**Product**
Horizontal metal-cutting band saw for cutting bar, tube and section to length.

**Who needs it and why**
- Fabrication and maintenance shops that cut mixed stock all day. They want to clamp, start and walk away.

**Work**
- Square cuts: 225 mm round; flat stock 400 wide x 100 high
- At 45 degrees: 125 mm square
- Cuts square within 0.3 mm per 100 mm
- Repeat cuts to a set length
- Band speeds from 32 m/min or slower to 85 m/min or faster; steps are acceptable
- Stops by itself after the cut

**Operator**
- Work supported 600 to 750 mm above the floor, to suit roller stands
- Clamps the work with at least 2.5 kN by hand
- Readying the next cut takes no more than 250 N of hand force
- At least 30 L of coolant

**Must fit**
- Stock welded bands, 27 x 0.9 mm, 3280 mm long, run at about 200 N/mm²
- 400 V three-phase supply, 16 A socket

**Limits**
- 1950 mm high at any point of travel, covers shut
- 400 kg dry
- Indoors, 5 to 40 °C, with chips and coolant everywhere; one shift a day
- Electrical equipment to EN 60204-1

**Business**
- 400 a year
- Factory cost under €2,800

**Our shop and suppliers**
- A machine-tool builder with its own machining, grinding, sheet-metal, welding and paint shops. Foundries, forges, moulders, spring makers, gear cutters, heat treaters and platers are within reach, and so is the usual trade in standard components.

# The design

**What the cut asks of the machine**

The band fixes the first loads. At 200 N/mm² a 27 x 0.9 section pulls about 5 kN, so the idler wheel and its tensioner carry 10 kN. The second load is the drive. A 1.5 kW motor gives 10.1 N m at 1420 rpm. On the slowest speed that becomes 336 N m at the band wheel, or 2.1 kN of band pull. The vise is sized for 3 kN.

**A bow on a pivot**

The head could run on two columns or swing about a pivot. Columns keep the band level, but the head's whole weight must then be lifted, which means a power pack. The cost aim rules that out. I choose a bow that swings about the right end of the bed, sinks by its own weight and is lifted by hand.

It opens to 35°. A 225 mm bar against the fixed jaw then clears the teeth by about 75 mm, and the highest corner stands at about 1755 mm. Opening to 60° would put that corner at about 2020 mm, over the limit.

**How far the wheels lean**

If the wheels lay flat, the band would need no twist, but its return run would lie 318 mm behind the cut and block long stock. If they stood upright, the guides would have to twist the band 90° in the 170 mm before the drive wheel. The band's edge would stretch by (1.57 x 13.5 / 170)² / 2 = 0.78 % more than its middle.

I lean the wheels 35° from upright. The twist falls to 55° and the extra stretch to 0.29 %. The return run still passes 260 mm above the cut, and its guard about 250 mm above the bed.

Wheels of 318 mm at 1140 mm centres take the stock band: 2 x 1140 + π x 318.9 = 3282 mm. The tension slide absorbs the difference and has about 12 mm of slack for changing bands.

**Tension that can be read**

A left-hand M20 screw pulls the idler's slide through thirteen disc springs. Between slack and 10 kN they give 9.75 mm, or about four turns. A pointer ring shows this on a scale. A rigid screw would show nothing and would lose tension as the band warms. Two 6205 bearings stand evenly about the tread and take 5 kN each.

**Four speeds from a belt**

An inverter would give any speed, but it adds cost and no torque at the slow end. Four-step pulleys and a 30:1 worm give 29, 50, 73 and 95 m/min, and the slow step raises the motor's torque 1.6 times. The pitch diameters of each pair add up to 168 mm, so one cogged A-section belt serves all four. The motor swings on a plate to slacken it.

The worm is nitrided 42CrMo4 and its wheel is bronze. At full torque the worm pushes with 336 / 0.045 = 7.5 kN toward its input cover. The 6206 there is too weak: it may take about 5.6 kN of thrust, half its static rating, and would last under 400 hours. A bearing made for this thrust, with a seat to suit, must replace it before release. The wear of the teeth and the heat in the oil must be worked out too, and may call for a larger gear.

**Sinking slowly, lifting easily**

The bow's weight is estimated to give 767 N m about the pivot when down. Without help that is 600 N at the lifting loop. A spring of 11 mm wire pulls 4.3 kN on a 128 mm arm and carries about 550 N m of it. Some 170 N remains at the start and about 210 N midway.

An oil cylinder of 50 mm bore brakes the descent. One valve holds the bow and a needle meters the feed. A check valve in the piston lets the bow rise freely. The oil works at up to about 9 bar, and the cylinder is sized for 25.

The pivot is a 35 mm C45 shaft in two needle bearings in the bed's ears. An estimated 361 N m bends it to 86 N/mm².

**Holding band and work**

Each guide has rollers, carbide pads and a thrust bearing behind the band. The left guide slides on a dovetail rail to stand close to the stock. Turning the eccentric front roller shaft sets the rollers to the band.

The vise screw is 20 x 4. Its half nut swings clear when the screw is turned back, so the jaw slides over 457 mm without winding. Both jaws swivel 45°. A lever and an M12 bolt lock the fixed jaw. A stop arm on a bar sets repeat lengths of up to about 400 mm. The bar is 455 mm long, since one of 164 mm would end the travel at 110 mm. It is 30 mm thick: a push of 100 N on the stop, 200 mm beside the bar, bends it by 0.2 mm there, where a 25 mm bar would give 0.4 mm. The arm gives another 0.3 mm. The bar stands out about 360 mm in front of the stand, and comes off with one set screw when the room is needed.

**A stand that is also the tank**

A cast base with 8 mm walls over the same 2.7 m² would weigh about 155 kg, against 53 kg in 2.5 mm sheet. Those 100 kg would break the mass limit, so the stand is folded and welded. Its lower part is the tank: 0.33 m² x 125 mm below the rear hatch's sill gives 42 L. The space between tank and switch cabinet is open to the floor, so a leak runs out instead of rising to the switchgear. Two pedestals put the bed's top at 675 mm.

**Processes at 400 a year**

- Bed, wheel boxes, wheels, gear case, jaws and brackets are grey iron from sand moulds. This volume pays for patterns but not for dies. The castings have 1.5° of draft on most walls and typically 3 mm of stock on machined faces.
- Stand, covers and guards are laser-cut and folded, with inside bends of about the sheet's thickness.
- Shafts and screws are turned, and bearing seats ground.
- The worm wheel's throated teeth are generated on a five-axis mill, which costs more than hobbing.
- Motor, pump, bearings, seals, belt, band, switchgear, clamping knobs and the drive wheel's clamping set are bought.

**Order of assembly**

1. Weld, leak-test and paint the stand; fit pump and wired mounting plate.
2. Build the vise's screw and nut into the bed, bolt the bed down and fit the jaws.
3. Build the gearbox aside and set its taper bearings with a shim.
4. Set the drive wheel's box square on the bow support and ream both for the dowels, which the beam later covers. Bolt the gearbox to the box, then add beam, idler box, tensioner, band and wheels.
5. Fit pivot and bow support, hang the bow, then add spring and cylinder.
6. Add motor, belt, guides, control box and covers.
7. Square the band at its guides, set the stops and make a trial cut.

**Check against the brief**

- 225 mm round: met; the guard over the work stands at about 250 mm.
- Flat 400 x 100: met; the jaws open 457 mm.
- 125 mm square at 45°: met; it passes the right guide arm by about 4 mm.
- Squareness: to be tested.
- Repeat lengths: met up to about 400 mm, where the stop's travel ends; missed for longer pieces, which must be measured one by one. This stays open until the buyer says what length is needed; more than 400 mm calls for a longer and stiffer bar. Stock is brought up lightly, as a push of 100 N bends bar and arm by about 0.5 mm.
- Speeds: met, 29 to 95 m/min.
- Stops by itself: to be tested. The trip screw must be set to press the switch 2.2 mm, and the contact opens at 2.
- Support height: met, 675 mm.
- Clamping 2.5 kN: to be tested; estimated at 130 N on the crank.
- Hand force: to be tested; estimated at 210 N at worst.
- Coolant: met, 42 L.
- Band: its size is met. Full tension needs about 17 N m, so both hands on the 125 mm wheel; to be tested.
- Supply: met, 4.4 A.
- Height: met, about 1755 mm at full lift.
- Mass: met at the specified 313 kg. A piece-by-piece estimate gives 358 kg, still inside.
- Indoor, one-shift duty: missed, as the worm's 6206 is too weak for full torque; a bearing made for the thrust, with a seat to suit, must replace it before release. The lives of the other bearings, worm gear and balance spring have still to be calculated, and the duty then tested. The open thrust bearings behind the band are wearing parts, to be washed and greased at each band change.
- EN 60204-1: missed. The main switch is 235 mm above the floor and the standard asks for at least 600. The plug also isolates the saw. Before release the main switch must move up to at least 600 mm, clear of bow and stock. Its box, what carries it, and the way of the supply wires up to it and back to the cabinet have to be worked out. The model doesn't have this change yet.
- Cost: not costed; parts and labour have to be priced at 400 a year and set against the €2,800. Hand lifting, gravity feed, belt steps and the sheet stand serve it.

One more weak spot would be the drive wheel's hold on its shaft. A key 28 mm long would press on the iron with 267 N/mm² at 336 N m. A press fit and end bolt would hold an estimated 335 N m, which leaves no margin on the slowest speed. So a taper clamping set of 30 x 55 mm holds the wheel. It is ordered for at least 500 N m, 1.5 times the load, and its screws are tightened for 500 N m and no more. At a friction of 0.12 it then presses on the hub's bore with about 95 N/mm² and stretches the 104 mm hub with at most 170 N/mm², so the wheel is cast in iron with a strength of 250 N/mm².

design.py (build123d, millimetres) builds the pieces and their assembly, and ends with product, the parts list, where each made piece names the folder of its shop programs. Part 1 of 9:

FILE: design.py
import math
from math import cos, pi, radians, sin, tan

from build123d import *


X, Y, Z = Vector(1, 0, 0), Vector(0, 1, 0), Vector(0, 0, 1)
ADD, CUT, KEEP = Mode.ADD, Mode.SUBTRACT, Mode.INTERSECT
LOW = (Align.CENTER, Align.CENTER, Align.MIN)
DRAFT, STOCK = 1.5, 3  # of the castings: degrees, and what is machined off a face
PRESS = 0.04  # interference of a press fit
BEARING_GRIP = 0.01  # interference of a rolling bearing's seat: k5 on a shaft, M7 in a housing
SLIP, END_PLAY = 0.05, 0.3  # play of a hub on its shaft and key, and along a pivot

# Stand: x from its left face, y from its front face
STAND_L, STAND_W, STAND_H = 1150, 545, 447
SHEET, PLATE = 2.5, 4
STEP_Y, STEP_Z = 187, 338  # the step that takes the trough
FOOT_W, FOOT_H = 52, 32
RIM_OUT, RIM_H = 8, 21
LIP_Y = 172
PEDESTAL_L, PEDESTAL_W, PEDESTAL_T = 168, 184, 4
PEDESTAL_X = (54, 1000)  # closed ends
TAB_X, TAB_T, TAB_PITCH, BED_BOLT_Z = (150, 925), 6, 100, 562
TROUGH_X, TROUGH_W, TROUGH_H, TROUGH_FLARE, TROUGH_T = (10, 1165), 184, 90, 30, 2
TROUGH_DRAIN = (1060, 95)
SIEVE_X = (285, 545)
LUG_Y, LUG_Z = 42, 45
PLUG_AT = (0, 142, 168)
GAUGE_AT, GAUGE_PITCH = (1075, 0, 126), 76
TANK_X, SHELF_Z, SHELF_T, PUMP_AT = 800, 180, 6, (920, 450)
PUMP_WAY = 105  # the pump slides this far along its shelf, and lifts out there
BAY_OPENING = ((60, 740), (235, 495))  # the bay behind the tank wall is open to the floor, so that no leak can rise to the cabinet
HATCH_X, HATCH_Z, HATCH_VENT_Z = (830, 1100), (160, 432), range(340, 401, 15)  # the sill lies above the level gauge's window
TRAY_BEAM_Y, TRAY_BEAM = 368, (60, 35)  # under the pedestals' rear walls
CABINET_X, CABINET_Z, CABINET_D, GLAND_BAY = (310, 670), (70, 400), 140, 80  # the bay lies beside the door
DOOR_D, DOOR_LAP, DOOR_LIP, DOOR_HINGE_Z, HINGE_TAB = 17.5, 14, 12, (120, 330), 18
DOOR_SEAL, DOOR_GAP = (10, 6), 4  # the door's rim presses a third of the way into the foam
LOCK_EDGE, LOCK_RAMP_Z, LOCK_RISE, LOCK_SLOPE = CABINET_X[1] - DOOR_LIP, (200, 270), 2.1, 20  # on this ramp the lock's cam draws the door onto its seal

# Switchgear: x to the right and y up as seen through the open door, z out of the mounting plate
STANDOFF, GEAR_PLATE_T, DIN_Y, WIRE_Z = 10, 4, (60, -76), 24  # wires enter every device at one height
DUCT_W, DUCT_H, DUCT_PITCH, DUCT_L, DUCT_Y, RISER_X = 25, 40, 12.5, 250, (135, -15, -137.5), 125  # the lowest duct takes the cores of the five cables
RISER_L = DUCT_Y[0] - DUCT_Y[1] + DUCT_W
LOOM_D, LOOM_GATE_X, LOOM_GATE_W, PILLAR_H = 10, 100, 31, 80  # the door's loom leaves the upper duct by a gate and hangs from a pillar
POLE, WAY, TERMINAL_W, TERMINAL_X, TERMINAL_BAR = 17.8, 8.6, 5.2, -122, (2.6, 34, 5)
LANE_PITCH, LANE_FLOOR, LANE_BEND = 3.4, 8, 15  # each wire has its own lane in the ducts: so many pitches aside, and so many above the lowest
WAY_DEPTH, TWIN_WAY, SINGLE_WAY = 7, 7, 4.2  # the clamps of breakers, contactors, relay and transformer take two ferrules, those of terminals one
WIRE_MARKS = ("L1", "L2", "L3", "U2", "V2", "W2", "0", "2", "4", "5", "6", "7", "8", "10", "4a", "5a", "0a")  # 4a and 5a take the limit switch, 0a earths the 24 V side
DEVICES = {  # x, y, height, ways and their pitch
    "QF1": (-88, DIN_Y[0], 85, 3, POLE), "QF2": (-42, DIN_Y[0], 85, 2, POLE), "QF3": (-14, DIN_Y[0], 85, 1, POLE),
    "KM1": (20, DIN_Y[0], 58, 5, WAY), "KM2": (68, DIN_Y[0], 58, 5, WAY), "FR": (-2, DIN_Y[1], 66, 5, WAY),
    "TC": (6.5 * DUCT_PITCH, -62, 20, 4, DUCT_PITCH), "PE": (-156, -66, 8, 8, 7),
    **{f"X{mark}": (TERMINAL_X + k * TERMINAL_W, DIN_Y[1], 48, 1, 0) for k, mark in enumerate(WIRE_MARKS)},
}

# Bed and vise: y from the slot's middle, z from the bed's top
BED_Y, BED_Z = 288, 675
BED_W, BED_SKIRT_W, BED_H, BED_TOP, BED_WALL = 196, 192, 130, 14, 8
BED_END_X, BED_ROOM_X, BED_PARTING = 42, 68, -74
BED_PAD = 103  # machined pads on the rear wall
BED_PADS = (((218, 350), -106), ((525, 555), -108), ((685, 715), -108), ((795, 950), -100))  # x, and how low each reaches
SLOT_W, SLOT_X, WAYS_W = 24, (80, 640), 60
LEDGE_GROOVES = ((-178, -122, 10), (-158, -142, 16))  # from y, to y and depth; the blade ends its cut in the deeper one
MITRE_SCALE_X, MITRE_SCALE_H = (405, 650), 18
NUT_X, NUT_PIN_Z, NUT_RELEASE = (-48, -12), 16.5, 2.6  # the nut swings aside on its pin to let the jaw slide
LEDGE_X, LEDGE_Y, CHUTE_W, CHUTE_Z = (495, 685), -192, 35, (-27, -76)
SCREW_Z, SCREW_D, SCREW_LEAD = -55, 20, 4  # left-hand
SCREW_FLANKS, SCREW_LAND = (3, 30), 7  # a buttress thread, whose steep flank cannot push the half nut open; it ends short of a plain thrust shoulder
VISE_HUB_X, HANDWHEEL_SIZES = -43, ((160, 15, 32), (125, 15, 45))  # diameter, rim and dish at the vise and at the tensioner
SCREW_L, SCREW_SHOULDER, HUB_L = 643, VISE_HUB_X - BED_END_X - 2, 27
FIXED_FACE_X, FIXED_PIVOT, FIXED_LEVER_R, FIXED_LEVER_ANGLE = 630, (666, -92), 118, 84  # at 45 degrees the work passes the right guide
JAW_X, JAW_FACE, JAW_LEVER_R = 470, 43, 44  # the moving jaw's pivot, and its face and lever from there
JAW_H, JAW_FOOT, MITRE, CAPACITY = 135, 16, 45, 457
MITRE_BOLT_R, MITRE_BOLT_SEAT = 160, 36  # the lever sets the fixed jaw, and an M12 bolt in a second slot locks it against the vise's force
STOP_BAR_AT, STOP_BAR_D, STOP_BAR_L = (745, -63), 30, 455
STOP_ARM_Y, STOP_ARM_L, STOP_ARM_ANGLE, STOP_SLOT = 60, 200, 144, 80
REST_AT, REST_H = (816, -46), 67  # the bolt on which the bow lands
LIMIT_AT, LIMIT_SPACER = (862, -42), 8
TRIP_AT, TRIP_Z, STRIKER_Z = (LIMIT_AT[0], 11.5), 31.8, 55.5  # the trip screw's head is set to press the plunger 2.2 with the bow down; the contact opens at 2

# Bow, as it lies when down: x as for the stand, y from the blade's plane, z from the bed's top
PIVOT_X, PIVOT_Z, PIVOT_D = 991, 620, 35
PIVOT_Y, EAR_D = (145, 393), 56  # faces and diameter of the bed's ears
SUPPORT_FLOOR = (14, 36)  # the floor of the bow support's channel rises from the pad to the hub
PIVOT_COLLAR, PIVOT_FILLETS, PIVOT_SEAT = (48, 5), (1.5, 2.5), PIVOT_D - 0.02  # the bow support is drawn against a collar, with a fillet toward the bearing and one toward its seat
HUB_Y = PIVOT_Y[1] + 2 + PIVOT_COLLAR[1]
PIVOT_FRONT, PIVOT_HUB, PIVOT_THREAD = PIVOT_Y[0] - HUB_Y - END_PLAY, 42, 17  # along the shaft from the bow support's hub
BOW_SCREW_X, BOW_SCREW_V, SUPPORT_PAD = (940, 1002), 228, 16
BOW_DOWEL, BOW_DOWEL_X, BOW_DOWEL_V = (10, 30), (927, 1015), 203  # reamed through box and support once they are set square; they carry the bow's weight, and the beam shuts them in
RAISED, FULL_LIFT, LEAN_ANGLE = 32, 35, 35
BLADE_Y, BLADE_W, BLADE_T, BLADE_PITCH, BLADE_MID = 138, 27, 0.9, 6.35, 11.5
UPRIGHT_X = (44, 792)  # between these the blade stands upright
RAIL_X, RAIL_Y, RAIL_Z, RAIL_H, DOVETAIL = (23, 790), (3, 27), 304, 72, 60
RAIL_BACK_H = RAIL_H - 2 * (RAIL_Y[1] - RAIL_Y[0]) / tan(radians(DOVETAIL))
RAIL_SCREW_X, SCALE_X, SCALE_ZERO = (38, 768), (88, 735), 592
BRACKET_W, BRACKET_WEB, BRACKET_RIB, BRACKET_SCREW_V = (38, 28), 12, (35, 41), (55, -23)
LEFT_GUIDE_X, RIGHT_GUIDE_X = 284, 757
LEFT_HEAD, RIGHT_HEAD = 19, -33  # each arm's head from its guide
ARM_W, ARM_TOP, ARM_FOOT, KNOB_Z, WEDGE_L, WEDGE_Z = 82, 370, 98, 259, 80, 241
ARM_RELIEF = (RAIL_Z - 30, RAIL_Z + 20)  # passes the scale's screws
ARM_STOP_X, ARM_STOP_Z, ARM_STOP_T = (604, 648), (RAIL_Z - 10, RAIL_Z + 30), 6  # between the arms: it keeps the sliding guard and the brush off the ledge
WEDGE_BAR, WEDGE_DRAW = (32, 40), 3
SEAT_L, SEAT_Y, SEAT_Z = 60, (-22, 24), (40, 92)
ROLLER_Y, ROLLER_Z, ECCENTRIC = 12.5, 3.8, 0.5  # turning the front shaft sets the rollers to the blade
ROLLER_FLATS, ROLLER_STUB = 7, (-4, 1.5)  # a spanner takes it under the rollers
CARBIDE = (12, 2, 20)
BRUSH_D, BRUSH_BITE = 60, 2.5  # the wires reach to the gullets' floor; the post is screwed up as they wear
BRUSH_Z = BLADE_MID - (BLADE_W + BRUSH_D) / 2 + BRUSH_BITE
BRUSH_X, BRUSH_W, BRUSH_SHOULDER, BRUSH_PLAY = 24, 12, 16, 0.5  # brush and sleeve turn on the shoulder of an ISO 7379 screw
BRUSH_SEAT = BRUSH_W + BRUSH_PLAY / 2 - BRUSH_SHOULDER
PANEL_X, PANEL_Y, PANEL_Z, BUTTON_Z = (179, 673), 201, (381, 480), 431
BUTTON_X, BUTTON_PITCH, VALVE_X = 208, 51, (536, 604)
KNOB_STEM = 5.9  # in the knob's drilled bore of 6
VALVE_BORES, BONNET_DEPTH = (10, 12), 15  # for the needle and for the plug
SEAL_LEAD_ANGLE, VALVE_LEAD, CASE_LEAD = 30, 1.5, 1  # O-rings enter the valve block and the gear case by chamfers this deep
VALVE_WAY, NEEDLE_SEAT, PLUG_FLOOR, VALVE_BACK, VALVE_SEALS = -26, -32, -36, -48, (-21, -19)  # behind the panel's face
NEEDLE_BORE, NEEDLE_TAPER, NEEDLE_TIP = 3, 3, 2.2  # the slim point spreads feeds to 110 mm/min over the dial, and leaves the bore for the fast approach
PLUG_STOP = (3, 4.2, 2.5)  # diameter, radius and height of the pin that ends the hold valve's quarter turn

# Wheel boxes: v up the slope from the wheels' axes, n out of the covers' faces
IDLER_X, WHEEL_CENTRES, WHEEL_D = -178, 1140, 318
DRIVE_X = IDLER_X + WHEEL_CENTRES
BLADE_N, BLADE_R = -43, WHEEL_D / 2 + BLADE_T / 2
COVER_T, BOX_WALL, BOX_FLOOR, BOX_BACK, BOX_BOSS, FLANGE_BACK = 2, 6, -65, -72, -56, -88
BOX_PARTING, BOX_STOCK, BOSS_D = BOX_BACK + 1, 2, 184
BEAM_V, BEAM_WALL = (189, 249), 6
HINGE_V, HINGE_N, KNUCKLES, HINGE_PIN, CURL = 184, 2, 11, 3.9, 290
CATCH_T, CATCH_W, SWITCH_T = 0.5, 30, 10.3
IDLER_SIDES, DRIVE_SIDES = (-200, 192), (-170, 210)
BRACKET_SEATS, BRACKET_PAD_V = (IDLER_SIDES[1], DRIVE_SIDES[0] - 10), (-40, 80)  # the drive wheel leaves no room for bosses inside its box, so a pad outside takes the screws' threads
IDLER_BOTTOM, DRIVE_BOTTOM, BOX_CORNER = -200, (-211, -158), 65
IDLER_STRIP_X, DRIVE_STRIP_X = (-179, -9, 161), (-156, 12, 180)
HANDLE_V, HANDLE_PITCH, HANDLE_SEAT, IDLER_HANDLE_X, DRIVE_HANDLE_X = -91, 120, 26, 5, 21
TENSION_N, TENSION_HUB_X, TENSION_PITCH, SLACK = -108, -219, 2.5, 15
DISCS, DISC_H = 13, 2.7  # disc springs as loaded to 10 kN
DISC_MARKS = (3.45, 2.95, DISC_H, 2.55)  # their height with the blade slack, and at 20,000, 30,000 and 35,000 psi
THRUST_X, POINTER_T, TENSION_SHANK, SLEEVE_L = -122, 4, 17, 64  # the shank passes the nut's M20 thread; the collar's sleeve carries springs and bearing
TENSION_SCALE = ((-86, -50), (8, 32), 0.8)
TRACK_PIN_N, TRACK_X, TRACK_SEAT = -118, 60, -100
SLIDE_X, SLIDE_W, SLIDE_N, SLIDE_TOP = (-140, 85), 100, (-80, -92), -132  # the tensioner's ways
SLIDE_WINDOWS = ((-81, 82), (0, 64))  # middle and length of the rooms for the disc springs and for the axle block
BASE_X, BASE_W, WAY_END, BASE_SOLE = (-197, 110), 172, -154, (144, 7)  # the machined sole is a pad, so wide and high
YOKE_X, YOKE_N, BASE_RIB = -173, -122, (10, -101)  # a cross wall backs the nut, and a rib on each side, so thick and falling to that height, carries it
KEEPER_SEAT = (-142, 75)  # where it starts, and its outer edge
WHEEL_FACES, WHEEL_WEB, WHEEL_HUBS = (-23, -51), (-30, -39), ((35, -18, -62), (52, -18, -48))  # a hub's radius and faces
IDLER_SHOULDERS = (-34, -47)  # the two 6205 stand evenly about the tread

# Drive
MODULE, WHEEL_TEETH, WORM_D = 3, 30, 36  # single start
WORM_V, WORM_N = (MODULE * WHEEL_TEETH + WORM_D) / 2, -112
CASE_X, GASKET = (-76, 196), 0.5  # ends of the worm's housing, over the gaskets
CASE_SEATS = (17, 26.25)  # depth of the bearing seat at each end; the input cover holds the 6206 to the floor of its seat within 0.25, less what the gasket gives
WORM_SEATS, WORM_SHOULDERS = (40 + BEARING_GRIP, 62 - BEARING_GRIP), (-60, 170)  # the 6206 locates the worm; the 6203 slides in its seat, with 2 of room for the shaft's growth and 1 the other way
WORM_CLIP = (28.6, 38, 1.5)  # DIN 471 for a shaft of 30
INPUT_EARS, END_CAP_D, END_CAP_PCD = (38, 41), 64, 52  # radius of the input flange, and where its two screws stand
SUMP_X, SUMP_V, SUMP_N, SUMP_WALL = -72, -86, (-146, -80), 7
CASE_RIBS, CASE_RIB_H, OIL_LEVEL = range(-11, SUMP_V, -18), 12, 14  # with the bow down the oil stands at the glass's middle
WORM_LEAD, WORM_TIP, WORM_ROOT, WORM_L = pi * MODULE, WORM_D + 2 * MODULE, WORM_D - 2.4 * MODULE, 48
WHEEL_W, WHEEL_HUB_D, WHEEL_HUB, BACKLASH = 26, 56, (-22, 28), 0.25  # the hub's ends count from the worm's plane
WHEEL_KEY, WHEEL_KEY_N, KEY_CORNER = (10, 8, 50), WORM_N + sum(WHEEL_HUB) / 2 + 0.1, 2.1  # square-ended, and as long as the hub
DRIVE_SEAT = 30  # H7/h6: the wheel slides on, and the clamping set grips it
WHEEL_RIM, CAP_SEAT, CAP_SHIM = MODULE * (WHEEL_TEETH + 3), -82, 0.5  # the shim is chosen to leave the taper bearings 0.05 of end play
DRIVE_CLAMP, DRIVE_CLAMP_N = (30, 55, 20), -38  # bore, outside and height of the clamping set, and its floor; behind it the wheel is centred on the shaft
DRIVE_GRIP = 0.06  # interference on shaft and wheel once the set is tightened: about 480 N m at a friction of 0.12
MOTOR_STEPS, WORM_STEPS, BELT_STEP = (112, 102, 86, 64), (56, 66, 82, 104), 2  # pitch diameters for 95, 73, 50, 29 m/min
PULLEYS = ((WORM_STEPS, 17, 5, 2.3, 57), (MOTOR_STEPS, 24, 8, 3.3, 25))  # with the bore, the keyway and the set screw's place
GROOVE_PITCH, PULLEY_W, PULLEY_X = 16, 66, 226
BELT_CENTRES, BELT_RISE, GROOVE_ANGLE = 283, 9, 34  # A-800 belt, cogged for the small steps; ISO 4183 grooves
JACK_EYE, JACK_L = (36, 56), 80  # the motor plate's eye over the jack's pad
JACK_TRAVEL, MOTOR_SWING = 21, (-10.5, 7.5)  # the centres close 20 to shift the belt, and open 12 as it stretches
GUARD_X, GUARD_D, GUARD_R, GUARD_T, GUARD_CENTRES, GUARD_RISE, GUARD_LAP = 218, 86, (110, 115), 1.5, 256, 7, 10
MOTOR_H, MOTOR_FEET, MOTOR_C, MOTOR_D, MOTOR_L, COWL_L = 90, (140, 125), 56, 176, 318, 92  # IEC 90L feet
TERMINAL_Z, TERMINAL_FLOOR, TERMINAL_RIM = -158, 90, 128  # the motor's terminal box: its place along the axis, and its floor and rim from the axis
MOTOR_POST_PITCH, MOTOR_POST_Z, LUG_T = 16, 103, 0.8  # of the terminal board, and the thickness of a ring terminal

# Holders of the wiring
TIE_LUG, TIE_SLOTS = (32, 18, 3), (7, 25)  # welded on edge; a cable is tied to either face through the slots
CONDUIT_D, CONDUIT_BORE, CONDUIT_Z, HOSE_TIE_Z = 18, 14, 180, 60  # both conduits are tied side by side behind the cylinder, so far above its foot, and the pump's hose lower down
CORD_D, MOTOR_CABLE_D, CONTROL_CABLE_D, PUMP_CABLE_D, LIMIT_CABLE_D, LEAD_D = 10, 8, 9, 7, 6, 5
LEAD_THREAD, LEAD_THREAD_L, LEAD_N, STRIP_PITCH = (12, 1.5), 15, -48, 12  # the cover switches' leads run inside the beam, from gland to gland, up to a terminal strip
LEAD_WALL, LEAD_WAY = 14.2, 18  # the gland's long thread lines the hole in the wheel box's top wall, and ends in a wider one in the beam
TIE_BASE, TIE_BRIDGE = (19, 19, 1.5), (8, 5)  # self-adhesive tie mounts

# Feed cylinder and balance spring
CYLINDER_Y, CYLINDER_FOOT, CYLINDER_PIN = 482, (818, 595), (825, 878)
BORE, BARREL_D, BARREL_TOP, GLAND_Z, ROD_D = 50, 58, 260, 168, 20
BELL, BELL_ROOF = (43, 47), 231  # inside and outside of the gland's skirt
PORT_Z, PORT_THREAD = (45, 228), (9.73, 0.907)  # G1/8
PORT_FLAT, PORT_BOSS, PORT_WAY = 27.5, (18, 12), 5  # each boss is welded on a flat of the barrel
GLAND_THREAD, GLAND_THREAD_Z, GLAND_TOP, WIPER = 54, 246, 258, (ROD_D, 28, 4)  # M54x1.5
GLAND_SEAT = GLAND_THREAD_Z - 2.5  # top of the cone that leads the seals in and seats the gland
PISTON_H, CHECK_R, CHECK_SEAT, CHECK_BALL = 26, 15, (4, -3.9), 6  # the check valve lets the bow rise freely
CHECK_SCREW_L, CHECK_HEAD = 10, (12, 3)
SPRING_Y, SPRING_TAIL, SPRING_EYE, SPRING_D, SPRING_WIRE = 460, (0, -128), (405, 530), 56, 11
SPRING_COILS, SPRING_PIN_D, SPRING_LOOP = 39, 16, 33
SPRING_BRACKET_X, SPRING_SCREW_X, ADJUSTER_L, ADJUSTER_EYE = 340, (25, 105), 145, 14

RINGS = {  # bore, outside and height
    "screw thrust washer": (15.1, 26, 2), "pivot spacer": (PIVOT_D + 0.1, 52, 2), "pivot washer": (25, 48, 4), "stud washer": (8.4, 30, 3), "idler spacer": (25.1, 32, IDLER_SHOULDERS[0] - IDLER_SHOULDERS[1]),
    "idler end washer": (10.5, 30, 4), "output spacer": (30.1, 42, 2),
    "brush sleeve": (8.1, 14, BRUSH_SHOULDER - BRUSH_W - BRUSH_PLAY),
    "pointer ring": (20.2, 46, POINTER_T), "mitre washer": (13, 35, 5), "port boss": (PORT_THREAD[0], *PORT_BOSS), "port ring": (10, 13.5, 1),
}
PITCH = {3: 0.5, 4: 0.7, 5: 0.8, 6: 1, 8: 1.25, 10: 1.5, 12: 1.75, 16: 2}
CLEAR = {3: 3.4, 4: 4.5, 5: 5.5, 6: 6.6, 8: 9, 10: 11, 12: 13.5}
FLATS = {5: 8, 6: 10, 8: 13, 10: 16, 12: 18}
WASHER = {5: (5.3, 10, 1), 6: (6.4, 12, 1.6), 8: (8.4, 16, 1.6), 10: (10.5, 20, 2), 12: (13, 24, 2.5)}
LOCK_WASHER = {3: (3.2, 6, 0.4), 4: (4.3, 8, 0.5), 6: (6.4, 11, 0.7), 10: (10.2, 16, 2.5)}  # pressed flat: toothed, DIN 6798, and for M10 split, DIN 7980
BALL = {609: (9, 24, 7), 6203: (17, 40, 12), 6205: (25, 52, 15), 6206: (30, 62, 16)}
TAPER = {30206: (30, 62, 17.25, 16, 14), 30207: (35, 72, 18.25, 17, 15)}
THRUST = {51202: (15, 32, 12), 51204: (20, 40, 14)}
NUT_H = {5: 4.7, 6: 5.2, 8: 6.8, 10: 8.4, 12: 10.8}
CLINCH = {4: (5.4, 7.9, 2), 6: (8.7, 11, 4)}  # hole, outside and height of a clinch nut


def at(point, way=Z, x_dir=None):
    """A place whose z axis points along way."""
    return Plane(origin=point, z_dir=way, x_dir=x_dir).location


def point(frame, x=0, y=0, z=0):
    return (frame * Pos(x, y, z)).position


def way(frame, direction=Z):
    return point(frame, *direction) - frame.position


def polar(r, angle):
    return r * cos(radians(angle)), r * sin(radians(angle))


def lean(v, n):
    """y and z in the bow of a point of the wheel boxes."""
    return tuple(point(TILT, 0, v, n))[1:]


def rear(v, n):
    """The same point from the bow support's hub."""
    return tuple(point(REAR.inverse() * LEAN, 0, v, n))[1:]


def under(places, depth):
    return [place * Pos(0, 0, -depth) for place in places]


def over(places, washer):
    """The places of heads that bear on this washer."""
    return under(places, -washer[2])


def swung(angle):
    return Pos(PIVOT_X, 0, PIVOT_Z) * Rot(0, angle, 0)


def cylinder_pin(angle):
    return point(swung(angle), CYLINDER_PIN[0] - PIVOT_X, CYLINDER_Y, CYLINDER_PIN[1] - PIVOT_Z)


# Each module's own frame
BED = Pos(0, BED_Y, BED_Z)
JAW = BED * Pos(JAW_X, 0, 0)
FIXED = BED * Pos(*FIXED_PIVOT, 0)
VISE_WHEEL = BED * at((VISE_HUB_X, 0, SCREW_Z), -X, -Z)
STOP_BAR = BED * at((STOP_BAR_AT[0], LEDGE_Y, STOP_BAR_AT[1]), -Y, X)
STOP_ARM = STOP_BAR * Pos(0, 0, STOP_ARM_Y) * Rot(0, 0, STOP_ARM_ANGLE)
TROUGH = Pos(0, 0, STEP_Z)
CABINET = at((sum(CABINET_X) / 2, STAND_W - CABINET_D, sum(CABINET_Z) / 2), Y, -X)
CABINET_W, CABINET_H = CABINET_X[1] - CABINET_X[0], CABINET_Z[1] - CABINET_Z[0]
DOOR = CABINET * Pos(0, 0, CABINET_D + DOOR_D)
GEAR = CABINET * Pos(0, 0, STANDOFF - SHEET + GEAR_PLATE_T)
DEVICE = {name: GEAR * Pos(x, y, 0) * Rot(0, 0, -90 * (name == "PE")) for name, (x, y, *_) in DEVICES.items()}
PUMP = Pos(*PUMP_AT, SHELF_Z)
BOW = swung(RAISED)
REAR = BOW * Pos(0, HUB_Y, 0)
SAW = BOW * Pos(-PIVOT_X, BLADE_Y, BED_Z - PIVOT_Z)
TILT = Pos(0, 0, BLADE_MID) * Rot(90 - LEAN_ANGLE, 0, 0) * Pos(0, BLADE_R, -BLADE_N)
LEAN = SAW * TILT
IDLER, DRIVE = LEAN * Pos(IDLER_X, 0, 0), LEAN * Pos(DRIVE_X, 0, 0)
LEFT, RIGHT = SAW * Pos(LEFT_GUIDE_X, 0, 0), SAW * Pos(RIGHT_GUIDE_X, 0, 0)
GUIDES = (LEFT, RIGHT)
HEADS = (LEFT * Pos(LEFT_HEAD, 0, 0), RIGHT * Pos(RIGHT_HEAD, 0, 0))
TENSION = IDLER * at((0, 0, TENSION_N), X, -Z)
TENSION_WHEEL = IDLER * at((TENSION_HUB_X, 0, TENSION_N), -X, -Z) * Rot(0, 0, -22)
WORM = DRIVE * at((0, WORM_V, WORM_N), X, -Y)
WORM_YZ = lean(WORM_V, WORM_N)
MOTOR_YZ = tuple(a + b for a, b in zip(WORM_YZ, polar(BELT_CENTRES, BELT_RISE)))
MOTOR = SAW * at((DRIVE_X + PULLEY_X, *MOTOR_YZ), X, Y)
BELT = SAW * at((DRIVE_X + PULLEY_X, *WORM_YZ), X, (0, *polar(1, BELT_RISE)))
GUARD = BELT * Pos(0, 0, GUARD_X - PULLEY_X) * Rot(0, 0, GUARD_RISE - BELT_RISE)
SWING_V, SWING_N, SWING_LUGS = 215, -115, ((70, 88), (188, 206))  # the motor plate's shaft
SWING = DRIVE * at((0, SWING_V, SWING_N), X)
CYLINDER_BASE = Vector(CYLINDER_FOOT[0], CYLINDER_Y, CYLINDER_FOOT[1])
CYLINDER = at(CYLINDER_BASE, cylinder_pin(RAISED) - CYLINDER_BASE, Y)
ROD_L = round((cylinder_pin(FULL_LIFT) - CYLINDER_BASE).length - GLAND_Z) + 3
PISTON = CYLINDER * Pos(0, 0, (cylinder_pin(RAISED) - CYLINDER_BASE).length - ROD_L)
SPRING_FROM, SPRING_TO = Vector(SPRING_EYE[0], SPRING_Y, SPRING_EYE[1]), point(BOW, SPRING_TAIL[0], SPRING_Y, SPRING_TAIL[1])
SPRING_L = math.floor(2 * (SPRING_TO - SPRING_FROM).length + SPRING_PIN_D + SPRING_WIRE) / 2  # from hook to hook, on the middle of the wire
SPRING = at(SPRING_TO, SPRING_TO - SPRING_FROM, Y) * Rot(0, 0, 90) * Pos(0, 0, (SPRING_PIN_D + SPRING_WIRE) / 2 - SPRING_L)
ALONG, UP, SLOPE, OUT = way(BOW, X), way(BOW), way(LEAN, Y), way(LEAN)

# Places of fasteners and fittings: the origin lies under the head, and z points out of it
PEDESTALS = [Pos(PEDESTAL_X[0], BED_Y, STAND_H), Pos(PEDESTAL_X[1], BED_Y, STAND_H) * Rot(0, 0, 180)]
TABS = [at((x, BED_Y + s * (PEDESTAL_W / 2 - PEDESTAL_T), BED_BOLT_Z), -s * Y, s * X) for x in TAB_X for s in (-1, 1)]
LUGS = [Pos(x, y, LUG_Z) * Rot(0, 0, turn) for x, turn in ((0, 180), (STAND_L, 0)) for y in (LUG_Y, STAND_W - LUG_Y)]
BED_BOLTS = [at((x + dx * TAB_PITCH / 2, BED_Y + s * (BED_SKIRT_W / 2 + WASHER[8][2]), BED_BOLT_Z), s * Y) for s in (-1, 1) for x in TAB_X for dx in (-1, 1)]
GAUGE = at(GAUGE_AT, -Y, X)
GAUGE_STUDS = [GAUGE * Pos(0, s * GAUGE_PITCH / 2, 0) for s in (-1, 1)]
PUMP_SCREWS = [PUMP * Pos(*polar(57.5, a), 10) for a in (45, 135, 225, 315)]
PUMP_OUTLET = PUMP * at((70, 0, 29.22), X)
HATCH_SCREWS = [at((x, STAND_W + 2, z), Y) for x in (HATCH_X[0] - 12, HATCH_X[1] + 12) for z in (200, 400)]
HATCH_NUTS = [screw * at((0, 0, -2 - SHEET), -Z) for screw in HATCH_SCREWS]
HATCH_GROMMET = at((1060, STAND_W + 2, 370), Y)
PLATE_SCREWS = [GEAR * Pos(x, y, 0) for x in (-152, 152) for y in (-135, 135)]
CABINET_ENDS = [CABINET * Pos(0, s * (CABINET_H + SHEET) / 2, 0) for s in (-1, 1)]
DIN_RAILS, DIN_L = [GEAR * Pos(x, y, 0) for x, y in zip((-12.5, -61), DIN_Y)], (245, 175)
DIN_SCREWS = [rail * Pos(s * (length / 2 - 9), 0, 1) for rail, length in zip(DIN_RAILS, DIN_L) for s in (-1, 1)]
TERMINALS = [DEVICE[f"X{mark}"] for mark in WIRE_MARKS]
END_STOPS = [terminal * Pos(s * (TERMINAL_W / 2 + 4), 0, 0) for terminal, s in ((TERMINALS[0], -1), (TERMINALS[-1], 1))]
TRANSFORMER_SCREWS = [DEVICE["TC"] * Pos(x, 0, 2) for x in (-46, 46)]
EARTH_BAR_SCREWS = [DEVICE["PE"] * Pos(x, 0, 2) for x in (-38, 38)]
DUCT_X = RISER_X - (DUCT_W + DUCT_L) / 2
DUCTS = [GEAR * Pos(DUCT_X, y, 0) * Rot(0, 0, 180) for y in DUCT_Y]
RISER = GEAR * Pos(RISER_X, sum(DUCT_Y[:2]) / 2, 0) * Rot(0, 0, 90)
DUCT_SCREWS = [duct * Pos(s * (length / 2 - 25), 0, 1.2) for duct, length in zip([*DUCTS, RISER], (DUCT_L, DUCT_L, DUCT_L, RISER_L)) for s in (-1, 1)]
EARTH_STUDS = [CABINET * at((CABINET_W / 2, -95, 70), -X, -Y), DOOR * at((-35, 52, -2), -Z, X), SAW * at((470, PANEL_Y + 94, 462), -Y, -X)]
DOOR_HINGES = [Pos(CABINET_X[0] - DOOR_LAP - HINGE_TAB, STAND_W + 7, z) for z in DOOR_HINGE_Z]
PILLAR = GEAR * Pos(102, 16, 0)
LOOM_CLIP = PILLAR * at((0, 0, PILLAR_H), Z, -X)
DOOR_LUGS = [DOOR * at((x, y, -2), normal, -Z) for x, y, normal in ((146, 16, X), (104, 122, Y), (33.5, 90, X))]  # beside the hinges, at the top, and above the main switch
BAY_LUGS = [CABINET * at((x, -30, 0), X, Z) for x in (-238, -206)]
STAND_LUGS = [at((778, y, STAND_H), X, Z) for y in (412, 508)] + [at((778, STAND_W, 385), X, Y)]  # on the tray and on the back panel
CORD_LUG = at((sum(HATCH_X) / 2, STAND_W + 2, 312), Z, Y)
PUMP_LUG = CABINET * at((-255, 60, -SHEET), Y, -Z)  # behind the cabinet
LOCK, MAIN_SWITCH = DOOR * Pos(27 + DOOR_LIP - CABINET_W / 2, 0, 0) * Rot(0, 0, 180), DOOR * Pos(40, 0, 0)
STAND_GLANDS = [at((CABINET_X[1] + dx, STAND_W, z), Y) for dx, z in ((48, 130), (36, 372), (60, 335), (36, 298))]  # supply, control, motor, limit switch
PUMP_GLAND = CABINET * at((-CABINET_W / 2 - GLAND_BAY - SHEET, 65, 30), -X)
PUMP_BOX = PUMP * at((0, -86, 104), -Y, X)  # the face of the terminal box's lid
PUMP_ENTRY, PUMP_BLOCK, PUMP_LID_SCREWS = PUMP_BOX * at((-32, 0, -18), -X, Y), PUMP_BOX * at((15, 0, -18), -X, -Y), [PUMP_BOX * Pos(s * 27, s * 27, 0) for s in (-1, 1)]
SUPPORT_BOLTS = [BED * at((BED_END_X - 12, y, SCREW_Z), -X) for y in (-40, 40)]
MITRE_SCALE = BED * at((0, BED_W / 2, -1), Y, -X)
MITRE_SCREWS = [MITRE_SCALE * Pos(-x, -MITRE_SCALE_H / 2, 1) for x in (MITRE_SCALE_X[0] + 6, MITRE_SCALE_X[1] - 6)]
NUT = JAW * Pos(0, 0, SCREW_Z)
NUT_PIN = NUT * at((NUT_X[0] - 12, 0, NUT_PIN_Z), X)
NUT_DRAG = NUT * at((sum(NUT_X) / 2, 0, -SCREW_D / 2), -Z)
JAW_SCREWS = [JAW * Pos(0, 0, JAW_FOOT), FIXED * Pos(0, 0, JAW_FOOT)]
JAW_LEVERS = [JAW * Pos(-JAW_LEVER_R, 0, JAW_FOOT + 2) * Rot(0, 0, 150), FIXED * Pos(*polar(FIXED_LEVER_R, FIXED_LEVER_ANGLE), JAW_FOOT + 2) * Rot(0, 0, 85)]
MITRE_BOLT = FIXED * Pos(*polar(MITRE_BOLT_R, FIXED_LEVER_ANGLE), JAW_FOOT + RINGS["mitre washer"][2])
STOP_SCREWS = [STOP_BAR * Pos(x, 42, 17) for x in (-102, -74)]
STOP_SET_SCREW = STOP_BAR * at((0, -STOP_BAR_D / 2 - 10, 18), -Y)
STOP_KNOBS = [STOP_ARM * at((0, -STOP_BAR_D / 2 - 20, 12.5), -Y), STOP_ARM * Pos(STOP_ARM_L, 0, 25)]
REST_BOLT = BED * Pos(*REST_AT, REST_H - 6.4)
NIPPLES = [BED * at((PIVOT_X + EAR_D / 2 - 1, y - BED_Y, PIVOT_Z - BED_Z), X) for y in (PIVOT_Y[0] + 30, PIVOT_Y[1] - 30)]
PIVOT_NUTS = [BOW * at((0, PIVOT_Y[0] - RINGS["pivot washer"][2] - END_PLAY, 0), -Y), REAR * at((0, 46, 0), Y)]
PIVOT_BEARINGS = [at((PIVOT_X, PIVOT_Y[0] + 20.5, PIVOT_Z), -Y), at((PIVOT_X, PIVOT_Y[1] - 20.5, PIVOT_Z), Y)]
LIFT_STOP = swung(FULL_LIFT) * at((-27.8, BED_Y + BED_PAD, -48), -X, Y)  # on the face that the support's tail reaches
LIFT_BOLT = LIFT_STOP * Pos(27, 0, 50)
LIFT_SCREWS = [LIFT_STOP * at((10, y, 27), X) for y in (-22, 22)]
LIMIT = BED * at((LIMIT_AT[0], BED_PAD + LIMIT_SPACER, LIMIT_AT[1]), Y, -X)
LIMIT_SCREWS = [LIMIT * Pos(x, 0, 30) for x in (-10, 10)]
STRIKER_SCREWS = [REAR * at((x, -6, STRIKER_Z), -Y) for x in (-19, 7)]
TRIP_BLOCK = REAR * Pos(TRIP_AT[0] - PIVOT_X, 2, STRIKER_Z)
TRIP_BOLTS = [TRIP_BLOCK * at((x, -8, 0), -Y) for x in (16, 36)]
TRIP_SCREW = REAR * at((TRIP_AT[0] - PIVOT_X, TRIP_AT[1], TRIP_Z + 5.3), -Z)
TRIP_NUT = REAR * Pos(TRIP_AT[0] - PIVOT_X, TRIP_AT[1], STRIKER_Z + 8)
SPRING_BRACKET = BED * at((SPRING_BRACKET_X, BED_PAD, -90), Y, -X)
SPRING_SCREWS = [SPRING_BRACKET * Pos(x, 0, 15) for x in SPRING_SCREW_X]
SPRING_COVER_SCREWS = [BED * at((x, BED_PAD + 2, -95), Y) for x in (540, 700)]
ADJUSTER = at(SPRING_FROM, -X, Y)
TAIL_PIN = REAR * at((SPRING_TAIL[0], 30, SPRING_TAIL[1]), Y)
CYLINDER_STUD = at((CYLINDER_FOOT[0], BED_Y + BED_PAD, CYLINDER_FOOT[1]), Y)
STUD_END = CYLINDER_Y + BARREL_D / 2 + 0.2 - BED_Y - BED_PAD
PORT_BOSSES = [CYLINDER * at((0, PORT_FLAT, z), Y, Z) for z in PORT_Z]
CYLINDER_PORTS = over(PORT_BOSSES, RINGS["port boss"])
CYLINDER_ELBOWS = over(CYLINDER_PORTS, RINGS["port ring"])
FILL_PLUG = CYLINDER * Pos(0, 19.5, GLAND_TOP)
CHECK_VALVE = PISTON * Pos(CHECK_R, 0, CHECK_SEAT[1] - math.sqrt(CHECK_BALL ** 2 - CHECK_SEAT[0] ** 2) / 2)
CHECK_SPRING = PISTON * Pos(CHECK_R, 0, CHECK_SCREW_L - PISTON_H)
CLEVIS = LEAN * Pos(CYLINDER_PIN[0], 0, 0)
CLEVIS_PIN = at(cylinder_pin(RAISED), Y)
CLEVIS_SCREWS = [LEAN * at((x, v, FLANGE_BACK - 12), -Z) for x, v in ((818, 232), (864, 200), (818, 172))]
BOW_SCREWS = [LEAN * at((x, BOW_SCREW_V, FLANGE_BACK - SUPPORT_PAD - 4), -Z) for x in BOW_SCREW_X]
BOW_PLATE = LEAN * Pos(sum(BOW_SCREW_X) / 2, BOW_SCREW_V, FLANGE_BACK - SUPPORT_PAD)
BOW_DOWELS = [LEAN * Pos(x, BOW_DOWEL_V, FLANGE_BACK) for x in BOW_DOWEL_X]
BEAM_SCREWS = [frame * at((x, BEAM_V[0] + BEAM_WALL, -30), Y) for frame, xs in ((IDLER, (-160, 10, 145)), (DRIVE, (-135, 30, 160))) for x in xs]
STRIP_SCREWS = [frame * place for frame, xs in ((IDLER, IDLER_STRIP_X), (DRIVE, DRIVE_STRIP_X)) for x in xs
                for place in (at((x, 205, 1.6)), at((x, BEAM_V[1] + COVER_T + 1.6, -54), Y))]
COVER_HANDLES = [IDLER * Pos(IDLER_HANDLE_X, HANDLE_V, 0), DRIVE * Pos(DRIVE_HANDLE_X, HANDLE_V, 0)]
HANDLE_SCREWS = [place * Pos(s * HANDLE_PITCH / 2, 0, HANDLE_SEAT) for place in COVER_HANDLES for s in (-1, 1)]
HANDLE_NUTS = [screw * at((0, 0, -HANDLE_SEAT - COVER_T), -Z) for screw in HANDLE_SCREWS]
DRIVE_FOOT_X = -145
DRIVE_SLANT = math.degrees(math.atan2(DRIVE_BOTTOM[1] - DRIVE_BOTTOM[0], DRIVE_SIDES[1] - DRIVE_FOOT_X))
CATCHES = [IDLER * Pos(6, IDLER_BOTTOM, 0), DRIVE * Pos(DRIVE_FOOT_X, DRIVE_BOTTOM[0], 0) * Rot(0, 0, DRIVE_SLANT) * Pos(140, 0, 0)]
CATCH_SCREWS = [place * at((0, -CATCH_T, n), -Y) for place in CATCHES for n in (-30, -42)]
COVER_SWITCHES = [frame * at((x, 116, -12.8), -X, -Y) for frame, x in ((IDLER, IDLER_SIDES[0] + BOX_WALL + SWITCH_T), (DRIVE, DRIVE_SIDES[1] - BOX_WALL))]  # their levers point away from the hinges

SWITCH_SCREWS = [place * at((s * 11.1, -s * 5.15, z), out) for place, z, out in zip(COVER_SWITCHES, (0, SWITCH_T), (-Z, Z)) for s in (-1, 1)]
BASE_SCREWS = [IDLER * at((x, s * v, BOX_BACK - 9), -Z) for x, v in ((-25, 62), (25, 62), (-186, 46)) for s in (-1, 1)]  # the last two stand beside the nut
KEEPER_SCREWS = [IDLER * at((x, v, -102), -Z) for v in (62, -62) for x in (-100, 50)]
TRACK_SCREW = IDLER * at((TRACK_X, 0, -132), -Z)
CASE_SCREWS = [DRIVE * Pos(*polar(78, a), BOX_BOSS) for a in (20, 160, 270)]
CAP_SCREWS = [DRIVE * Pos(*polar(59, a), BOX_BACK - 6.5) for a in (45, 135, 225, 315)]
END_CAP_SCREWS = [WORM * at((*polar(END_CAP_PCD / 2, a), CASE_X[0] - 8), -Z) for a in (45, 135, 225, 315)]
INPUT_SCREWS = [WORM * Pos(x, 0, CASE_X[1] + 10) for x in (-41, 41)]
SIGHT_GLASS = DRIVE * at((SUMP_X - 12, OIL_LEVEL, WORM_N), -X)
FILLER = DRIVE * at((-40, WORM_V + 36, WORM_N), Y)  # on the end that rises with the bow
OIL_DRAIN = DRIVE * at((-36, SUMP_V - 4, WORM_N - 10), -Y)
OIL_PORTS = [SIGHT_GLASS, FILLER, OIL_DRAIN]
GUARD_SCREWS = [WORM * Pos(*polar(31, a), GUARD_X + GUARD_T) for a in (60, 120, 270)]
LID_SCREWS = [GUARD * Rot(0, 0, 192) * at((GUARD_R[0], 0, GUARD_D / 2), X), GUARD * Pos(GUARD_CENTRES, 0, 0) * Rot(0, 0, -12) * at((GUARD_R[1], 0, GUARD_D / 2), X)]
LID_NUTS = [screw * at((0, 0, -GUARD_T - 2.7), -Z) for screw in LID_SCREWS]
MOTOR_BOLTS = [MOTOR * at((11 - MOTOR_H, s * MOTOR_FEET[0] / 2, -MOTOR_C - z), X) for s in (-1, 1) for z in (0, MOTOR_FEET[1])]
JACK_PAD = SAW * at((1080, WORM_YZ[0] + 35, WORM_YZ[1]), Y)
PULLEY_SCREWS = [WORM * at((-18.5, 0, PULLEY_X + 57), -X), MOTOR * at((-22, 0, 25), -X)]
BRACKETS = [SAW * Pos(x + seat, 0, 0) for x, seat in zip((IDLER_X, DRIVE_X), BRACKET_SEATS)]
BRACKET_SCREWS = [frame * at((x + s * BRACKET_WEB, v, -35), s * X) for frame, x, s in zip((IDLER, DRIVE), BRACKET_SEATS, (1, -1)) for v in BRACKET_SCREW_V]
BRACKET_PINS = [frame * at((x - s * BOX_WALL, v, -45), s * X) for frame, x, s in zip((IDLER, DRIVE), BRACKET_SEATS, (1, -1)) for v in (28, 4)]
RAIL_SCREWS = [SAW * at((x, RAIL_Y[0] + 14, RAIL_Z), -Y) for x in RAIL_SCREW_X]
RAIL_SET_SCREWS = [SAW * at((x, RAIL_Y[1] - 20, RAIL_Z + dz), -Y) for x in RAIL_SCREW_X for dz in (-16, 16)]
SCALE_SCREWS = [SAW * at((x, RAIL_Y[0] + 0.2, RAIL_Z), -Y) for x in (SCALE_X[0] + 6, SCALE_X[1] - 6)]
ARM_STOP_SCREWS = [SAW * at((x, RAIL_Y[1] + ARM_STOP_T, RAIL_Z + 6), Y) for x in (ARM_STOP_X[0] + 10, ARM_STOP_X[1] - 10)]
ARM_KNOBS = [head * at((0, -28, KNOB_Z), -Y) for head in HEADS]
SEAT_SCREWS = [guide * at((-50, 0, 68), -X) for guide in GUIDES]
FRONT_SCREWS = [guide * at((x, SEAT_Y[0] - 8, z), -Y) for guide in GUIDES for x in (-11, 11) for z in (49, 83)]
PLATE_SET_SCREWS = [guide * at((23, SEAT_Y[0] - 8, z), -Y) for guide in GUIDES for z in (49, 83)]  # their tips bear on the seat
ROLLER_SCREWS = [guide * at((0, s * (ROLLER_Y + 6 + length), 64), s * Y) for guide in GUIDES for s, length in ((-1, 16), (1, 8))]
ROLLERS = [guide * Pos(0, s * ROLLER_Y, 0) for guide in GUIDES for s in (-1, 1)]
PADS = [guide * Pos(x, 0, 0) * Rot(0, 0, turn) for guide, x in zip(GUIDES, (24, -24)) for turn in (0, 180)]
PAD_SCREWS = [pad * at((0, 14, SEAT_Z[0] - 8), -Z) for pad in PADS]
COOLANT_WAY = LEFT * at((SEAT_L / 2 - 6, 0, SEAT_Z[0]), (0, 1, -2))
RED_GUARD_SCREW = LEFT * at((-51.5, 14, 52), -X)
GUIDE_TAP = LEFT * at((SEAT_L / 2, -12, 64), X, Z)
P_CLIP = HEADS[0] * Pos(0, SEAT_Y[1], ARM_TOP) * Rot(1, 0, 0) * Pos(4, -30, 0)  # on the drafted top of the left arm
P_CLIP_WALL, P_CLIP_EYE = 1.2, (12, 0, 6.2)
P_CLIP_SCREWS = [clip * Pos(0, 0, 2 * P_CLIP_WALL) for clip in (P_CLIP, LOOM_CLIP)]
NOZZLE_TAP = BRACKETS[1] * at((-BRACKET_W[1], 54, 245), -X, Z)
NOZZLE_PATH = [(690, 54, 245), (668, 50, 242), (646, 32, 229), (616, 24, 232), (588, 22, 236), (564, 20, 217), (550, 16, 186), (536, 12, 144)]
HOSE_JOINTS = Edge.make_spline([Vector(p) for p in NOZZLE_PATH], [-X, Vector(-10, -3, -32)]).positions([k / 15 for k in range(16)])
NOZZLE = SAW * at(HOSE_JOINTS[-1], HOSE_JOINTS[-1] - HOSE_JOINTS[-2])
BRUSH_POST = RIGHT * Pos(BRUSH_X, BRUSH_W / 2 - BRUSH_SEAT + 6, SEAT_Z[0])
BRUSH = RIGHT * at((BRUSH_X, BRUSH_W / 2, BRUSH_Z), -Y)
HOOD_SCREWS = [DRIVE * Pos(-127, v, 0) for v in (-156, -190)]
TOP_GUARD_SCREWS = [LEAN * Pos(x, 231, 0) for x in (129, 680)]
BACK_GUARD_SCREWS = [LEAN * at((x, 205, BOX_BACK - 2), -Z) for x in (100, 300, 500, 700)]
PANEL = SAW * at((0, PANEL_Y - 2, BUTTON_Z), -Y, X)
BUTTONS = [PANEL * Pos(BUTTON_X + k * BUTTON_PITCH, 0, 0) for k in range(5)]
VALVES = [PANEL * Pos(x, 0, 0) for x in VALVE_X]
VALVE_PORTS = [VALVES[0] * at((0, 0, VALVE_BACK), -Z, -X), VALVES[1] * at((20, 0, VALVE_WAY), X, -Z)]
VALVE_ELBOWS = over(VALVE_PORTS, RINGS["port ring"])
PLUG_PIN = VALVES[1] * at((0, PLUG_STOP[1], PLUG_FLOOR + PLUG_STOP[2]), -Z)
PANEL_SCREWS = [PANEL * Pos(x, y, 0) for x in (PANEL_X[0] + 10, sum(PANEL_X) / 2, PANEL_X[1] - 10) for y in (-44, 40)]
PANEL_NUTS = [screw * at((0, 0, -4), -Z) for screw in PANEL_SCREWS]
CONTROL_SCREWS = [LEAN * at((x, BEAM_V[1] + 2, -30), Y) for x in (235, 470)]
CONTROL_GLAND = SAW * at((400, PANEL_Y + 96, 440), Y)
STRIP_X = 290
STRIP = PANEL * Pos(STRIP_X, 9, -96) * Rot(0, 0, 90)
LEAD_GLANDS = [LEAN * at((STRIP_X + s * STRIP_PITCH, BEAM_V[1] + 2, -37), Y, X) for s in (-1, 1)]  # through the box's floor into the beam
TERMINAL_STRIP_SCREWS = [STRIP * Pos(0, s * STRIP_PITCH, 4) for s in (-1, 1)]
TIE_MOUNTS = [PANEL * at((348, 30, -96), Z, X), *[PANEL * at((x, -27, -2), -Z, X) for x in (232, 336)]]  # in the control box, and on its panel
HOSE_EXITS = [SAW * at((x, PANEL_Y + 96, BUTTON_Z), Y) for x in (460, VALVE_X[1] + 33)]
BED_NUTS = [bolt * at((0, 0, -WASHER[8][2] - BED_WALL - TAB_T), -Z) for bolt in BED_BOLTS]
MAIN_SWITCH_SCREWS = [MAIN_SWITCH * Pos(x, y, 2.5) for x in (-18, 18) for y in (-18, 18)]
TAP_LEVERS = [GUIDE_TAP * at((-2, 22, 13), Y, -X), NOZZLE_TAP * at((0, 10, 34), Y, -Z)]
GLAND_NUTS = [gland * at((0, 0, -SHEET), -Z) for gland in [*STAND_GLANDS, PUMP_GLAND]] + [CONTROL_GLAND * at((0, 0, -2), -Z)]
HOSE_CLIPS = [PUMP_OUTLET * Pos(0, 0, 12), NOZZLE_TAP * at((0, 18, 16), Y, Z), NOZZLE_TAP * at((18, 0, 16), X, Z), GUIDE_TAP * at((50, 14, 14), X, Z)]
HOOD_NUTS = [screw * at((0, 0, -COVER_T - 2), -Z) for screw in HOOD_SCREWS]
SWITCH_PIVOT, SWITCH_PRESSED = Pos(-11.5, 8.2, 5.15), 5
SWITCH_LEVERS = [switch * SWITCH_PIVOT * Rot(0, 0, -SWITCH_PRESSED) * SWITCH_PIVOT.inverse() for switch in COVER_SWITCHES]
LEAD_SPOTS = ((IDLER, -180), (DRIVE, 186))
BOX_CLAMP_HOLES = [frame * at((x, 122, BOX_BACK), -Z) for frame, x in LEAD_SPOTS]  # a screw holds the casting here while it is milled
BOX_GLANDS = [frame * at((x, BEAM_V[0] - LEAD_WALL, LEAD_N), -Y, Z) for frame, x in LEAD_SPOTS]  # in each box's top wall, under a hole in the beam
BOX_DRAINS = [frame * at((x, v, BOX_BACK), -Z) for frame, x, v in ((IDLER, -120, -170), (IDLER, 120, -170), (DRIVE, -110, -180), (DRIVE, 150, -135))]
BOX_VENTS = [frame * at((x, 110, BOX_BACK), -Z) for frame, x in ((IDLER, 165), (DRIVE, -145))]
CHIP_PLATE = IDLER * at((112, IDLER_BOTTOM, -35), -Y, X)
JACK_SCREW, JACK_STOP = JACK_PAD * Pos(0, 0, JACK_L), JACK_PAD * at((0, 0, JACK_EYE[0] - JACK_TRAVEL), -Z)
FEET = [Pos(x, 0, 0) for x in (SHEET, STAND_L - FOOT_W)]
DRAINS = [at(PLUG_AT, -X), at((GAUGE_AT[0], STAND_W, FOOT_H + 14), Y)]  # the second lies at the tank's floor and empties it
GAUGE_NUTS = [stud * at((0, 0, -SHEET), -Z) for stud in GAUGE_STUDS]
TROUGH_ENDS = [TROUGH * Pos(x, TROUGH_W / 2, 0) * Rot(0, 0, turn) for x, turn in zip(TROUGH_X, (180, 0))]
SIEVES = [TROUGH * Pos(x, TROUGH_W / 2, TROUGH_T) for x in SIEVE_X]
SUPPLY_PLUG = at((990, STAND_W + 70, 32), -X)
HANDWHEELS = [VISE_WHEEL, TENSION_WHEEL]
HANDWHEEL_KEYS = [wheel * Pos(4.5, 0, 14) for wheel in HANDWHEELS]
HANDWHEEL_SCREWS = [wheel * at((-15.5, 0, 9), -X) for wheel in HANDWHEELS]
CRANKS = [wheel * Pos((d - rim) / 2 - 5, 0, dish + 10) for wheel, (d, rim, dish) in zip(HANDWHEELS, HANDWHEEL_SIZES)]
ADJUSTER_NUTS = [at((SPRING_BRACKET_X + s * 8, SPRING_Y, SPRING_EYE[1]), s * X) for s in (-1, 1)]
BEAM_PLUGS = [LEAN * at((x - 3 * s, sum(BEAM_V) / 2, (BOX_BACK - COVER_T) / 2), s * X, Y) for x, s in ((IDLER_X + IDLER_SIDES[0], -1), (DRIVE_X + DRIVE_SIDES[1], 1))]
HINGES = [frame * at((sides[0], HINGE_V, HINGE_N), X) for frame, sides in ((IDLER, IDLER_SIDES), (DRIVE, DRIVE_SIDES))]
KEEPERS = [IDLER * Pos(-25, 0, 0) * Rot(0, 0, turn) for turn in (0, 180)]
TENSION_THRUST = TENSION * Pos(0, 0, THRUST_X)
DISC_SPRINGS = [TENSION_THRUST * Pos(0, 0, THRUST[51204][2] + (k + 0.5) * DISC_H) * Rot(180 * k, 0, 0) for k in range(DISCS)]
POINTER = TENSION_THRUST * Pos(0, 0, THRUST[51204][2] + DISCS * DISC_H)
IDLER_BEARINGS = [IDLER * Pos(0, 0, IDLER_SHOULDERS[0]), IDLER * at((0, 0, IDLER_SHOULDERS[1]), -Z)]
IDLER_BOLT = IDLER * Pos(0, 0, -15)
OUTPUT_BEARINGS = [DRIVE * at((0, 0, -62), -Z), DRIVE * Pos(0, 0, -153.25)]
WORM_BEARINGS = [WORM * at((0, 0, WORM_SHOULDERS[0]), -Z), WORM * Pos(0, 0, WORM_SHOULDERS[1])]
WORM_END, WORM_CLIP_Z = WORM_SHOULDERS[0] - BALL[6203][2], WORM_SHOULDERS[1] + BALL[6206][2]
SWING_CLIPS = [SWING * at((0, 0, SWING_LUGS[0][0]), -Z), SWING * Pos(0, 0, SWING_LUGS[1][1])]
MOTOR_GLAND = MOTOR * at((0, 107, TERMINAL_Z - 46), -Z)
MOTOR_BOX = MOTOR * at((0, 0, TERMINAL_Z), Y, X)
MOTOR_LID_SCREWS = [MOTOR_BOX * Pos(x, y, TERMINAL_RIM + 4) for x in (-45, 45) for y in (-45, 45)]
MOTOR_POSTS = [MOTOR_BOX * Pos(k * MOTOR_POST_PITCH, -12, MOTOR_POST_Z) for k in (-1, 0, 1)]
MOTOR_EARTH = MOTOR_BOX * Pos(34, -12, MOTOR_POST_Z - 3)
CYLINDER_LUGS = [CYLINDER * at((BARREL_D / 2, 0, z), Y, X) for z in (CONDUIT_Z, HOSE_TIE_Z)]
GUIDE_BEARINGS = [roller * Pos(0, 0, ROLLER_Z + 7 * k) for roller in ROLLERS for k in (2, 1, 0)]
BACK_BEARINGS = [roller * Pos(0, 0, BLADE_MID + BLADE_W / 2 + 0.05) for roller in ROLLERS[1::2]]
KNOB_SCREWS = [valve * at((0, -13, 16), -Y) for valve in VALVES]
